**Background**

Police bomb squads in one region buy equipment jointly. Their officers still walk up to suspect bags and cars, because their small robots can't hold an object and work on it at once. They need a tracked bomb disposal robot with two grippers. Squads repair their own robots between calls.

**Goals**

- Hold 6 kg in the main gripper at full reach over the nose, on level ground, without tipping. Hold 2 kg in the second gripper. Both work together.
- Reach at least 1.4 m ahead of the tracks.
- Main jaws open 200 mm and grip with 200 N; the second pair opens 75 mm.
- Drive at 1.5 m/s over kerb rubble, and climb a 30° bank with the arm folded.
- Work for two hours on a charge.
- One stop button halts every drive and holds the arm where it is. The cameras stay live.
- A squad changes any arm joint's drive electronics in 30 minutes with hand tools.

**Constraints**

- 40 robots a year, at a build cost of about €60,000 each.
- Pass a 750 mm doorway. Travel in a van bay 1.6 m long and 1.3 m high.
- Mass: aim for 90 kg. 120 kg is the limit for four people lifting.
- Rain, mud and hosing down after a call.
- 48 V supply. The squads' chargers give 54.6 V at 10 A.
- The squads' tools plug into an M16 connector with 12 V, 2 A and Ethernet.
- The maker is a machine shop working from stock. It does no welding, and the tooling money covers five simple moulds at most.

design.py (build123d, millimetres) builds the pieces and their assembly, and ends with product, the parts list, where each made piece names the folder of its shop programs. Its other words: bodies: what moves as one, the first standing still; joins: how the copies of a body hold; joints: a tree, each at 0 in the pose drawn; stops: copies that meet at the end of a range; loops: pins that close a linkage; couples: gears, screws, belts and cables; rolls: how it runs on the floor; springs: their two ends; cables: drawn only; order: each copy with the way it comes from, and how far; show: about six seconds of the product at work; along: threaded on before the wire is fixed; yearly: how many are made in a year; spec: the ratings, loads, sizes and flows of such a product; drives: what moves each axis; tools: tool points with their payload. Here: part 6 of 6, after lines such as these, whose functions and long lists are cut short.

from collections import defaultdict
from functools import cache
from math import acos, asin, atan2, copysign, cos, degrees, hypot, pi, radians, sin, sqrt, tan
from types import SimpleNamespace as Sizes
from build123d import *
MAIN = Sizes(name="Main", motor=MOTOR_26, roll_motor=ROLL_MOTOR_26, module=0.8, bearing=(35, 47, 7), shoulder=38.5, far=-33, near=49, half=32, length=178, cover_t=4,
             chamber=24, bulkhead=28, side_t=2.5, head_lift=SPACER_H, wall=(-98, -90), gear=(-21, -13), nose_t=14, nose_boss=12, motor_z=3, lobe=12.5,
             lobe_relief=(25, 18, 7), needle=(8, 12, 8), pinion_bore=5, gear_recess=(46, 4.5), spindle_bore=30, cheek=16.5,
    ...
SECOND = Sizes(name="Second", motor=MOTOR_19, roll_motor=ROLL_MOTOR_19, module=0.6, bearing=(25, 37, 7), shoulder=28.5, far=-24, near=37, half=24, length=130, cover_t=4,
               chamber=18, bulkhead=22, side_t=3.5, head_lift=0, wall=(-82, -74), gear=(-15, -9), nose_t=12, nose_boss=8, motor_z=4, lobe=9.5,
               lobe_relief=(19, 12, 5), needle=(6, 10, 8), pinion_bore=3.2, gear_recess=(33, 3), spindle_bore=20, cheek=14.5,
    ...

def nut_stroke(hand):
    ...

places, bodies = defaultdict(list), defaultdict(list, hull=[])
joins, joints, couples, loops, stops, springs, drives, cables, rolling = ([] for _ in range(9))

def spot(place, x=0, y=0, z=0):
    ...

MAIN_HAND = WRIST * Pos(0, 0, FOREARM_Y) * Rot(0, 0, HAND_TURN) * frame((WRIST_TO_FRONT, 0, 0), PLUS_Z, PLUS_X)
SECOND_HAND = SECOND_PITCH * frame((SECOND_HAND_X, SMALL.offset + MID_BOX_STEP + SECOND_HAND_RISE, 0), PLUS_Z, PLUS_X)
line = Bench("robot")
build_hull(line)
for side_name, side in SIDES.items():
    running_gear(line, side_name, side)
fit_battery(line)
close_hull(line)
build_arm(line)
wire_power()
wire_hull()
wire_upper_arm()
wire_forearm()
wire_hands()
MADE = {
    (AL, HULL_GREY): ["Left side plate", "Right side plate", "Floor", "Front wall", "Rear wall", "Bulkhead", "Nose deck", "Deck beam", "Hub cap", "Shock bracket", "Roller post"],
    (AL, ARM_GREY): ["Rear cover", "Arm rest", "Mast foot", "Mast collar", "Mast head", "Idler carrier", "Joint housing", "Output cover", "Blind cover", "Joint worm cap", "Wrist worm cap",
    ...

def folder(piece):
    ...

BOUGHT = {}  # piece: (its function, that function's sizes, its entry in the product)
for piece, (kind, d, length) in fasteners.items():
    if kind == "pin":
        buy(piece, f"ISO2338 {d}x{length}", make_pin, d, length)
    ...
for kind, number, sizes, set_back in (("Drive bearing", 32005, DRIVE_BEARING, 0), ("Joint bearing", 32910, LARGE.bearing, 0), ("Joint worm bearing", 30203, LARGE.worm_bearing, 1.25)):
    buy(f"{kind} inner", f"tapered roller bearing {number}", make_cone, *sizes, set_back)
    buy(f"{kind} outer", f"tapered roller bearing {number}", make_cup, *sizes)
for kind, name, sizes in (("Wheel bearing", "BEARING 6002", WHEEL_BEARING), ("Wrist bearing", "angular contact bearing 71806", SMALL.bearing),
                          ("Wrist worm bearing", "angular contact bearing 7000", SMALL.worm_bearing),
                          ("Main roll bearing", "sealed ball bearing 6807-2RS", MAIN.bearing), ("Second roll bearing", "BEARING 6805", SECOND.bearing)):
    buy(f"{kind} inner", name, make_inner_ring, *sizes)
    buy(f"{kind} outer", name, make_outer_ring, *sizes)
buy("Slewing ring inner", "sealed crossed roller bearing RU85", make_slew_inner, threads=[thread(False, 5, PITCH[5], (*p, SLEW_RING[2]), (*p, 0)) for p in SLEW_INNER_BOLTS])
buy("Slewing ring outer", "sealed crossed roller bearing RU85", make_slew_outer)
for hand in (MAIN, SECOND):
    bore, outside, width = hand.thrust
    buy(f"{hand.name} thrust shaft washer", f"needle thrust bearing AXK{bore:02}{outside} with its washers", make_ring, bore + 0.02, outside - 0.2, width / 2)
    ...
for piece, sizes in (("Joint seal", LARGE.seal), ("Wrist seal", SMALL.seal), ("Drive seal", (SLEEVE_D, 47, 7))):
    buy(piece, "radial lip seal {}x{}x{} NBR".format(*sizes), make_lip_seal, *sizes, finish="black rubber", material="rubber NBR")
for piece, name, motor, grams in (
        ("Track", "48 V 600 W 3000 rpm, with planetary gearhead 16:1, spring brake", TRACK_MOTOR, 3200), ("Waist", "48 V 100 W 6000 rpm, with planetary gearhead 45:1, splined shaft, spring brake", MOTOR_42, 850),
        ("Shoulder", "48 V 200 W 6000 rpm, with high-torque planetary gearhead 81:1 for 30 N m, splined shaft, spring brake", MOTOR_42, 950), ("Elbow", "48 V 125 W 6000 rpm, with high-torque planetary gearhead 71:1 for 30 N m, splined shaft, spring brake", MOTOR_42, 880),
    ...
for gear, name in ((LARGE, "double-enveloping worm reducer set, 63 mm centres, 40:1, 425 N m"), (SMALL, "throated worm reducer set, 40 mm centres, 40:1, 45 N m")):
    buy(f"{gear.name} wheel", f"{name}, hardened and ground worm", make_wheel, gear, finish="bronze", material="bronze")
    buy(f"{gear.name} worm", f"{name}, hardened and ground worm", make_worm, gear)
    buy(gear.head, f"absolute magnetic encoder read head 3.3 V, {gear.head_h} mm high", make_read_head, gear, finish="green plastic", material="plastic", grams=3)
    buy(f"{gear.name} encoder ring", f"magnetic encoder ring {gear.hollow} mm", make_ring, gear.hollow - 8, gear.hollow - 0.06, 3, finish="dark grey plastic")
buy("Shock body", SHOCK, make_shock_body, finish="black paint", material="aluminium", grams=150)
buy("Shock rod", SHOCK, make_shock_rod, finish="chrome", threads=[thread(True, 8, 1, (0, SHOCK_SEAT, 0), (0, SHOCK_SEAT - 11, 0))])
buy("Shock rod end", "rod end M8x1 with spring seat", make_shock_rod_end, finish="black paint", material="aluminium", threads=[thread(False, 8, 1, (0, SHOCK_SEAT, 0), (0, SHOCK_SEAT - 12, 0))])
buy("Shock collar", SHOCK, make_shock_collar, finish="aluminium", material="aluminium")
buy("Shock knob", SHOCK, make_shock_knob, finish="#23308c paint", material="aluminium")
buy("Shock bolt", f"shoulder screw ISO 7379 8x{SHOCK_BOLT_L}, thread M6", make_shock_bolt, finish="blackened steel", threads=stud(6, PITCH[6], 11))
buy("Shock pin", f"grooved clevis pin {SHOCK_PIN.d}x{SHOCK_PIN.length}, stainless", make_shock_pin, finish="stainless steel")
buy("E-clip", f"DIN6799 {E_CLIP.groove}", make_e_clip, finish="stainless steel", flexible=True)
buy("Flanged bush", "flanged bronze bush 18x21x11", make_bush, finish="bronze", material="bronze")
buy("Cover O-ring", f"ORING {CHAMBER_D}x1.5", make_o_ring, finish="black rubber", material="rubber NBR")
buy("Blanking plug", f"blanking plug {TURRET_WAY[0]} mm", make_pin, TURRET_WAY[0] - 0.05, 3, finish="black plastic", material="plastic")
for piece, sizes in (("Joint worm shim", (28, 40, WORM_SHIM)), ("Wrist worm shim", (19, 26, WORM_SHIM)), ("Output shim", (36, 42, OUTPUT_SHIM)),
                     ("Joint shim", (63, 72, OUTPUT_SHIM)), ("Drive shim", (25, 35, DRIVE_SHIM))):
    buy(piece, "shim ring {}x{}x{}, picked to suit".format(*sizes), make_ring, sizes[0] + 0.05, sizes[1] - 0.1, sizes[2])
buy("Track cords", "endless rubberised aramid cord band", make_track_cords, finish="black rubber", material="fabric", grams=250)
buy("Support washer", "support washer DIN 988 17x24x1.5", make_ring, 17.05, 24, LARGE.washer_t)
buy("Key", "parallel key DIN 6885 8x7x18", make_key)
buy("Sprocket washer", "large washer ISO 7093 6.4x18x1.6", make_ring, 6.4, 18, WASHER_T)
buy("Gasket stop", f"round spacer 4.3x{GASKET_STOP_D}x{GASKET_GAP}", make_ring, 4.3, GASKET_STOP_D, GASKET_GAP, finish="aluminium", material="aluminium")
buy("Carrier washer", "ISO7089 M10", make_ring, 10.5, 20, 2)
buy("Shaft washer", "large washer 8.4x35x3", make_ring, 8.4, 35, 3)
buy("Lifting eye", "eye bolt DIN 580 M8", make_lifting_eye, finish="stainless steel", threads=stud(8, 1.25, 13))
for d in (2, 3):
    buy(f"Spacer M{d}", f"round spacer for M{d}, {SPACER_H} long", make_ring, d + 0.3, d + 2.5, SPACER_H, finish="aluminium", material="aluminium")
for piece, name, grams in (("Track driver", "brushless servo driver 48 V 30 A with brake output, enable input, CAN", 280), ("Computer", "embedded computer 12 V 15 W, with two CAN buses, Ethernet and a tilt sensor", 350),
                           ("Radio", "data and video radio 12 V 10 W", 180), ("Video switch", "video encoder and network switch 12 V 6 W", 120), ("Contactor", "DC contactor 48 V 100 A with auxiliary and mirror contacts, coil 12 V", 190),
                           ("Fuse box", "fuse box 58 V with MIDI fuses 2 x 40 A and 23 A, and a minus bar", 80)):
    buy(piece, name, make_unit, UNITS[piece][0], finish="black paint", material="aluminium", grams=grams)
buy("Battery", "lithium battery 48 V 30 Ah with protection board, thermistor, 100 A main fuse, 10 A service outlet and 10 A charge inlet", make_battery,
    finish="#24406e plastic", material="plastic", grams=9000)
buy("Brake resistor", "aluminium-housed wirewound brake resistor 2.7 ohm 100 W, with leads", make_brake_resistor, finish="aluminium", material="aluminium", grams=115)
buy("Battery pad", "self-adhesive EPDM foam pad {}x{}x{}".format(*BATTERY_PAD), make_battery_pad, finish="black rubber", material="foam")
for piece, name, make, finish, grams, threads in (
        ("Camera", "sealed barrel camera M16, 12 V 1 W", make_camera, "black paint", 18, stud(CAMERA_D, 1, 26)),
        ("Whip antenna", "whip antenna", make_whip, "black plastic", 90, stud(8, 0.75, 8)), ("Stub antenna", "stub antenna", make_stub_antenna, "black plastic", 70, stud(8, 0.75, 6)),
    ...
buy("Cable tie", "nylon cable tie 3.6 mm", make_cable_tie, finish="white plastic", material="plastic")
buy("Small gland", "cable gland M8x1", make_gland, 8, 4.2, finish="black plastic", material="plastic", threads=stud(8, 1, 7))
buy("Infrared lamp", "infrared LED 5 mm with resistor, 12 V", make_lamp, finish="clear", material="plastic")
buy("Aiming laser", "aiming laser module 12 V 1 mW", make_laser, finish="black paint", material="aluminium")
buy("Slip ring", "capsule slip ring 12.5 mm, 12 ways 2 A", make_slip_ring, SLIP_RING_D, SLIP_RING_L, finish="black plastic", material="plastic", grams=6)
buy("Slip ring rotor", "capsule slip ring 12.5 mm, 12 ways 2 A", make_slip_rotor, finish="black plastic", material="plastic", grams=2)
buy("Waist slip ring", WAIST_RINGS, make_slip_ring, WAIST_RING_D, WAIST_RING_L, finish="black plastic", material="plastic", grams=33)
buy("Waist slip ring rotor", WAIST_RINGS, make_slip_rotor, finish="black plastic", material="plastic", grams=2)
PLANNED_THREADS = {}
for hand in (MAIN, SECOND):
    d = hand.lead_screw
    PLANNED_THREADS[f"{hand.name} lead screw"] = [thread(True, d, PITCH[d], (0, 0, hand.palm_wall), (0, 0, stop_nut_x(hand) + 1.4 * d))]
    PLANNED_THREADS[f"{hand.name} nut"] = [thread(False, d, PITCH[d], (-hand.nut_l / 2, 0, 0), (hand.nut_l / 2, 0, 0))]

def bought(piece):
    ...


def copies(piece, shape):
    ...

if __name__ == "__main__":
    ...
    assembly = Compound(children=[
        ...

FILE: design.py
        *copies("Cable bush 6x10", bought("Cable bush 6x10")),  # Cable bush 6x10
        *copies("Waist gearmotor", bought("Waist gearmotor")),  # Waist gearmotor
        *copies("Waist gearmotor shaft", bought("Waist gearmotor shaft")),  # Waist gearmotor shaft
        *copies("Cap screw M4x16", bought("Cap screw M4x16")),  # Cap screw M4x16
        *copies("Cap screw M5x12", bought("Cap screw M5x12")),  # Cap screw M5x12
        *copies("Low read head", bought("Low read head")),  # Low read head
        *copies("Cap screw M2x5", bought("Cap screw M2x5")),  # Cap screw M2x5
        *copies("Cap screw M6x8", bought("Cap screw M6x8")),  # Cap screw M6x8
        *copies("Cap screw M3x16", bought("Cap screw M3x16")),  # Cap screw M3x16
        *copies("Slewing ring inner", bought("Slewing ring inner")),  # Slewing ring inner
        *copies("Slewing ring outer", bought("Slewing ring outer")),  # Slewing ring outer
        *copies("Cap screw M5x20", bought("Cap screw M5x20")),  # Cap screw M5x20
        *copies("Dowel 6x16", bought("Dowel 6x16")),  # Dowel 6x16
        *copies("Cap screw M6x30", bought("Cap screw M6x30")),  # Cap screw M6x30
        *copies("Hex screw M6x30", bought("Hex screw M6x30")),  # Hex screw M6x30
        *copies("Track gearmotor", bought("Track gearmotor")),  # Track gearmotor
        *copies("Track gearmotor shaft", bought("Track gearmotor shaft")),  # Track gearmotor shaft
        *copies("Drive bearing inner", bought("Drive bearing inner")),  # Drive bearing inner
        *copies("Drive bearing outer", bought("Drive bearing outer")),  # Drive bearing outer
        *copies("Drive shim", bought("Drive shim")),  # Drive shim
        *copies("Drive seal", bought("Drive seal")),  # Drive seal
        *copies("Key", bought("Key")),  # Key
        *copies("Cap screw M6x40", bought("Cap screw M6x40")),  # Cap screw M6x40
        *copies("Sprocket washer", bought("Sprocket washer")),  # Sprocket washer
        *copies("Shaft washer", bought("Shaft washer")),  # Shaft washer
        *copies("Cap screw M8x20", bought("Cap screw M8x20")),  # Cap screw M8x20
        *copies("Cap screw M4x12", bought("Cap screw M4x12")),  # Cap screw M4x12
        *copies("Shock body", bought("Shock body")),  # Shock body
        *copies("Shock rod", bought("Shock rod")),  # Shock rod
        *copies("Shock collar", bought("Shock collar")),  # Shock collar
        *copies("Shock knob", bought("Shock knob")),  # Shock knob
        *copies("Shock rod end", bought("Shock rod end")),  # Shock rod end
        *copies("Shock bolt", bought("Shock bolt")),  # Shock bolt
        *copies("Flanged bush", bought("Flanged bush")),  # Flanged bush
        *copies("Wheel bearing inner", bought("Wheel bearing inner")),  # Wheel bearing inner
        *copies("Wheel bearing outer", bought("Wheel bearing outer")),  # Wheel bearing outer
        *copies("Flat screw M6x16", bought("Flat screw M6x16")),  # Flat screw M6x16
        *copies("Shock pin", bought("Shock pin")),  # Shock pin
        *copies("E-clip", bought("E-clip")),  # E-clip
        *copies("Carrier washer", bought("Carrier washer")),  # Carrier washer
        *copies("Cap screw M10x30", bought("Cap screw M10x30")),  # Cap screw M10x30
        *copies("Cap screw M4x65", bought("Cap screw M4x65")),  # Cap screw M4x65
        *copies("Lifting eye", bought("Lifting eye")),  # Lifting eye
        *copies("Track cords", bought("Track cords")),  # Track cords
        *copies("Brake resistor", bought("Brake resistor")),  # Brake resistor
        *copies("Battery", bought("Battery")),  # Battery
        *copies("Battery pad", bought("Battery pad")),  # Battery pad
        *copies("Cap screw M4x6", bought("Cap screw M4x6")),  # Cap screw M4x6
        *copies("Camera", bought("Camera")),  # Camera
        *copies("Stop button", bought("Stop button")),  # Stop button
        *copies("Tether socket", bought("Tether socket")),  # Tether socket
        *copies("Key switch", bought("Key switch")),  # Key switch
        *copies("Charge socket", bought("Charge socket")),  # Charge socket
        *copies("Gasket stop", bought("Gasket stop")),  # Gasket stop
        *copies("Flat screw M4x12", bought("Flat screw M4x12")),  # Flat screw M4x12
        *copies("Small gland", bought("Small gland")),  # Small gland
        *copies("Elbow connector", bought("Elbow connector")),  # Elbow connector
        *copies("Plug stowage", bought("Plug stowage")),  # Plug stowage
        *copies("Payload plug", bought("Payload plug")),  # Payload plug
        *copies("Cable tie", bought("Cable tie")),  # Cable tie
        *copies("Cable bush 5x3", bought("Cable bush 5x3")),  # Cable bush 5x3
        *copies("Whip antenna", bought("Whip antenna")),  # Whip antenna
        *copies("Stub antenna", bought("Stub antenna")),  # Stub antenna
        *copies("Vent", bought("Vent")),  # Vent
        *copies("Cap screw M3x5", bought("Cap screw M3x5")),  # Cap screw M3x5
        *copies("Mast spring", bought("Mast spring")),  # Mast spring
        *copies("Cable bush 8x3", bought("Cable bush 8x3")),  # Cable bush 8x3
        *copies("Flat screw M3x8", bought("Flat screw M3x8")),  # Flat screw M3x8
        *copies("Waist slip ring", bought("Waist slip ring")),  # Waist slip ring
        *copies("Waist slip ring rotor", bought("Waist slip ring rotor")),  # Waist slip ring rotor
        *copies("Blanking plug", bought("Blanking plug")),  # Blanking plug
        *copies("Dowel 6x20", bought("Dowel 6x20")),  # Dowel 6x20
        *copies("Cap screw M6x20", bought("Cap screw M6x20")),  # Cap screw M6x20
        *copies("Shoulder gearmotor", bought("Shoulder gearmotor")),  # Shoulder gearmotor
        *copies("Shoulder gearmotor shaft", bought("Shoulder gearmotor shaft")),  # Shoulder gearmotor shaft
        *copies("Elbow gearmotor", bought("Elbow gearmotor")),  # Elbow gearmotor
        *copies("Elbow gearmotor shaft", bought("Elbow gearmotor shaft")),  # Elbow gearmotor shaft
        *copies("Dowel 4x8", bought("Dowel 4x8")),  # Dowel 4x8
        *copies("Cap screw M3x60", bought("Cap screw M3x60")),  # Cap screw M3x60
        *copies("Cap screw M2.5x5", bought("Cap screw M2.5x5")),  # Cap screw M2.5x5
        *copies("Spring pin 8x24", bought("Spring pin 8x24")),  # Spring pin 8x24
        *copies("Limb connector", bought("Limb connector")),  # Limb connector
        *copies("Cap screw M2.5x6", bought("Cap screw M2.5x6")),  # Cap screw M2.5x6
        *copies("Flat screw M3x20", bought("Flat screw M3x20")),  # Flat screw M3x20
        *copies("Wrist wheel", bought("Wrist wheel")),  # Wrist wheel
        *copies("Spring pin 3x10", bought("Spring pin 3x10")),  # Spring pin 3x10
        *copies("Wrist encoder ring", bought("Wrist encoder ring")),  # Wrist encoder ring
        *copies("Read head", bought("Read head")),  # Read head
        *copies("Wrist bearing inner", bought("Wrist bearing inner")),  # Wrist bearing inner
        *copies("Wrist bearing outer", bought("Wrist bearing outer")),  # Wrist bearing outer
        *copies("Output shim", bought("Output shim")),  # Output shim
        *copies("Wrist seal", bought("Wrist seal")),  # Wrist seal
        *copies("Wrist worm", bought("Wrist worm")),  # Wrist worm
        *copies("Wrist worm bearing inner", bought("Wrist worm bearing inner")),  # Wrist worm bearing inner
        *copies("Wrist worm bearing outer", bought("Wrist worm bearing outer")),  # Wrist worm bearing outer
        *copies("Wrist worm shim", bought("Wrist worm shim")),  # Wrist worm shim
        *copies("Flat screw M3x10", bought("Flat screw M3x10")),  # Flat screw M3x10
        *copies("Cable bush 5x8", bought("Cable bush 5x8")),  # Cable bush 5x8
        *copies("Pitch gearmotor", bought("Pitch gearmotor")),  # Pitch gearmotor
        *copies("Pitch gearmotor shaft", bought("Pitch gearmotor shaft")),  # Pitch gearmotor shaft
        *copies("Cap screw M2.5x10", bought("Cap screw M2.5x10")),  # Cap screw M2.5x10
        *copies("Cap screw M3x30", bought("Cap screw M3x30")),  # Cap screw M3x30
        *copies("Spring pin 4x18", bought("Spring pin 4x18")),  # Spring pin 4x18
        *copies("Spring pin 4x10", bought("Spring pin 4x10")),  # Spring pin 4x10
        *copies("Dowel 3x8", bought("Dowel 3x8")),  # Dowel 3x8
        *copies("Cap screw M2.5x4", bought("Cap screw M2.5x4")),  # Cap screw M2.5x4
        *copies("Second roll gearmotor", bought("Second roll gearmotor")),  # Second roll gearmotor
        *copies("Second roll gearmotor shaft", bought("Second roll gearmotor shaft")),  # Second roll gearmotor shaft
        *copies("Cap screw M2x8", bought("Cap screw M2x8")),  # Cap screw M2x8
        *copies("Second grip gearmotor", bought("Second grip gearmotor")),  # Second grip gearmotor
        *copies("Second grip gearmotor shaft", bought("Second grip gearmotor shaft")),  # Second grip gearmotor shaft
        *copies("Second roll encoder ring", bought("Second roll encoder ring")),  # Second roll encoder ring
        *copies("Slip ring rotor", bought("Slip ring rotor")),  # Slip ring rotor
        *copies("Slip ring", bought("Slip ring")),  # Slip ring
        *copies("Second roll bearing inner", bought("Second roll bearing inner")),  # Second roll bearing inner
        *copies("Second roll bearing outer", bought("Second roll bearing outer")),  # Second roll bearing outer
        *copies("Second needle bearing", bought("Second needle bearing")),  # Second needle bearing
        *copies("Second thrust shaft washer", bought("Second thrust shaft washer")),  # Second thrust shaft washer
        *copies("Second thrust housing washer", bought("Second thrust housing washer")),  # Second thrust housing washer
        *copies("Lock nut M5", bought("Lock nut M5")),  # Lock nut M5
        *copies("Pin 4x28", bought("Pin 4x28")),  # Pin 4x28
        *copies("Pin 4x8", bought("Pin 4x8")),  # Pin 4x8
        *copies("Pin 4x35", bought("Pin 4x35")),  # Pin 4x35
        *copies("Cable bush 8x3.5", bought("Cable bush 8x3.5")),  # Cable bush 8x3.5
        *copies("Cap screw M2.5x20", bought("Cap screw M2.5x20")),  # Cap screw M2.5x20
        *copies("Cap screw M4x8", bought("Cap screw M4x8")),  # Cap screw M4x8
        *copies("Cap screw M4x14", bought("Cap screw M4x14")),  # Cap screw M4x14
        *copies("Pin 3x10", bought("Pin 3x10")),  # Pin 3x10
        *copies("Cable bush 6x18", bought("Cable bush 6x18")),  # Cable bush 6x18
        *copies("Cable bush 4x18", bought("Cable bush 4x18")),  # Cable bush 4x18
        *copies("Cable bush 5x18", bought("Cable bush 5x18")),  # Cable bush 5x18
        *copies("Pin 6x55", bought("Pin 6x55")),  # Pin 6x55
        *copies("Cable bush 11x19", bought("Cable bush 11x19")),  # Cable bush 11x19
        *copies("Cap screw M4x30", bought("Cap screw M4x30")),  # Cap screw M4x30
        *copies("Spring pin 4x26", bought("Spring pin 4x26")),  # Spring pin 4x26
        *copies("Main roll gearmotor", bought("Main roll gearmotor")),  # Main roll gearmotor
        *copies("Main roll gearmotor shaft", bought("Main roll gearmotor shaft")),  # Main roll gearmotor shaft
        *copies("Main grip gearmotor", bought("Main grip gearmotor")),  # Main grip gearmotor
        *copies("Main grip gearmotor shaft", bought("Main grip gearmotor shaft")),  # Main grip gearmotor shaft
        *copies("Main roll encoder ring", bought("Main roll encoder ring")),  # Main roll encoder ring
        *copies("Main roll bearing inner", bought("Main roll bearing inner")),  # Main roll bearing inner
        *copies("Main roll bearing outer", bought("Main roll bearing outer")),  # Main roll bearing outer
        *copies("Main needle bearing", bought("Main needle bearing")),  # Main needle bearing
        *copies("Main thrust shaft washer", bought("Main thrust shaft washer")),  # Main thrust shaft washer
        *copies("Main thrust housing washer", bought("Main thrust housing washer")),  # Main thrust housing washer
        *copies("Cap screw M4x20", bought("Cap screw M4x20")),  # Cap screw M4x20
        *copies("Lock nut M8", bought("Lock nut M8")),  # Lock nut M8
        *copies("Pin 6x32", bought("Pin 6x32")),  # Pin 6x32
        *copies("Pin 6x12", bought("Pin 6x12")),  # Pin 6x12
        *copies("Flat screw M3x12", bought("Flat screw M3x12")),  # Flat screw M3x12
        *copies("Cable bush 8x2.5", bought("Cable bush 8x2.5")),  # Cable bush 8x2.5
        *copies("Cap screw M2.5x25", bought("Cap screw M2.5x25")),  # Cap screw M2.5x25
        *copies("Infrared lamp", bought("Infrared lamp")),  # Infrared lamp
        *copies("Cable bush 4x3", bought("Cable bush 4x3")),  # Cable bush 4x3
        *copies("Aiming laser", bought("Aiming laser")),  # Aiming laser
        *copies("Cap screw M2.5x12", bought("Cap screw M2.5x12")),  # Cap screw M2.5x12
    ])

pieces = {piece: {"folder": folder(piece), "material": material, "finish": finish, **({"threads": PLANNED_THREADS[piece]} if piece in PLANNED_THREADS else {})}
          for (material, finish), names in MADE.items() for piece in names}
pieces |= {piece: entry for piece, (_, _, entry) in BOUGHT.items()}

product = {
    "name": "Tracked bomb disposal robot with two grippers",
    "yearly": 40,
    "pieces": pieces,
    "bodies": dict(bodies),
    "joins": joins,  # all screws are set with threadlocker, and flat faces, lids and hatches are closed with liquid sealant; neither is listed
    "joints": joints,
    "stops": stops,
    "loops": loops,
    "couples": couples,
    "springs": springs,
    "drives": drives,
    # With the arm level over the nose the robot, with its springs as wound, restores 19.7 kg m about the first road wheel, 6.9 of them by its tail weight. 6 kg at full reach overturn 10.8, and with the second hand's 2 kg 12.5.
    # With both arms stretched forward it restores 17.7, and both payloads overturn 15.0.
    # The computer is a load-moment limiter, as on a crane: it sums both arms' loads from the joints' currents, and the slope from its tilt sensor.
    # It holds the tracks below the speed at which a dead stop could tip it (0.1 m/s with both payloads at full reach), and above 85% of the restoring moment the arms only draw in.
    # Above 20 degrees nose up it lets the tracks only back down: steep banks are climbed tail first.
    "tools": [{"on": "Main palm-1", "at": spot(MAIN_HAND, z=sum(MAIN.tip) / 2), "payload_kg": 6},
              {"on": "Second palm-1", "at": spot(SECOND_HAND, z=sum(SECOND.tip) / 2), "payload_kg": 2}],
    "cables": cables,
    "order": line.steps,  # the cables are drawn in and the gears greased as each limb goes on; these steps are not listed
    "rolls": {"along": [-1, 0, 0], "wheels": rolling, "driven_by": "left road wheel 2"},
    "show": [{"move": {"left sprocket": 240, "right sprocket": 240, "shoulder": 40, "elbow": 20}, "seconds": 1.2},
             {"move": {"waist": 30, "shoulder": 105, "elbow": 60, "wrist": -25, "main grip": int(nut_stroke(MAIN))}, "seconds": 1.4},
             {"move": {"main roll": 90, "main grip": 3, "second pitch": 120, "second grip": int(nut_stroke(SECOND))}, "seconds": 1.2},
             {"move": {"second roll": 180, "second grip": 0}, "seconds": 0.7},
             {"move": {"waist": 0, "shoulder": 50, "elbow": 25, "wrist": 0, "second pitch": 20, "left sprocket": 0, "right sprocket": 0}, "seconds": 1.5}],
    "spec": {"grams": 90000, "volts": 48},
}
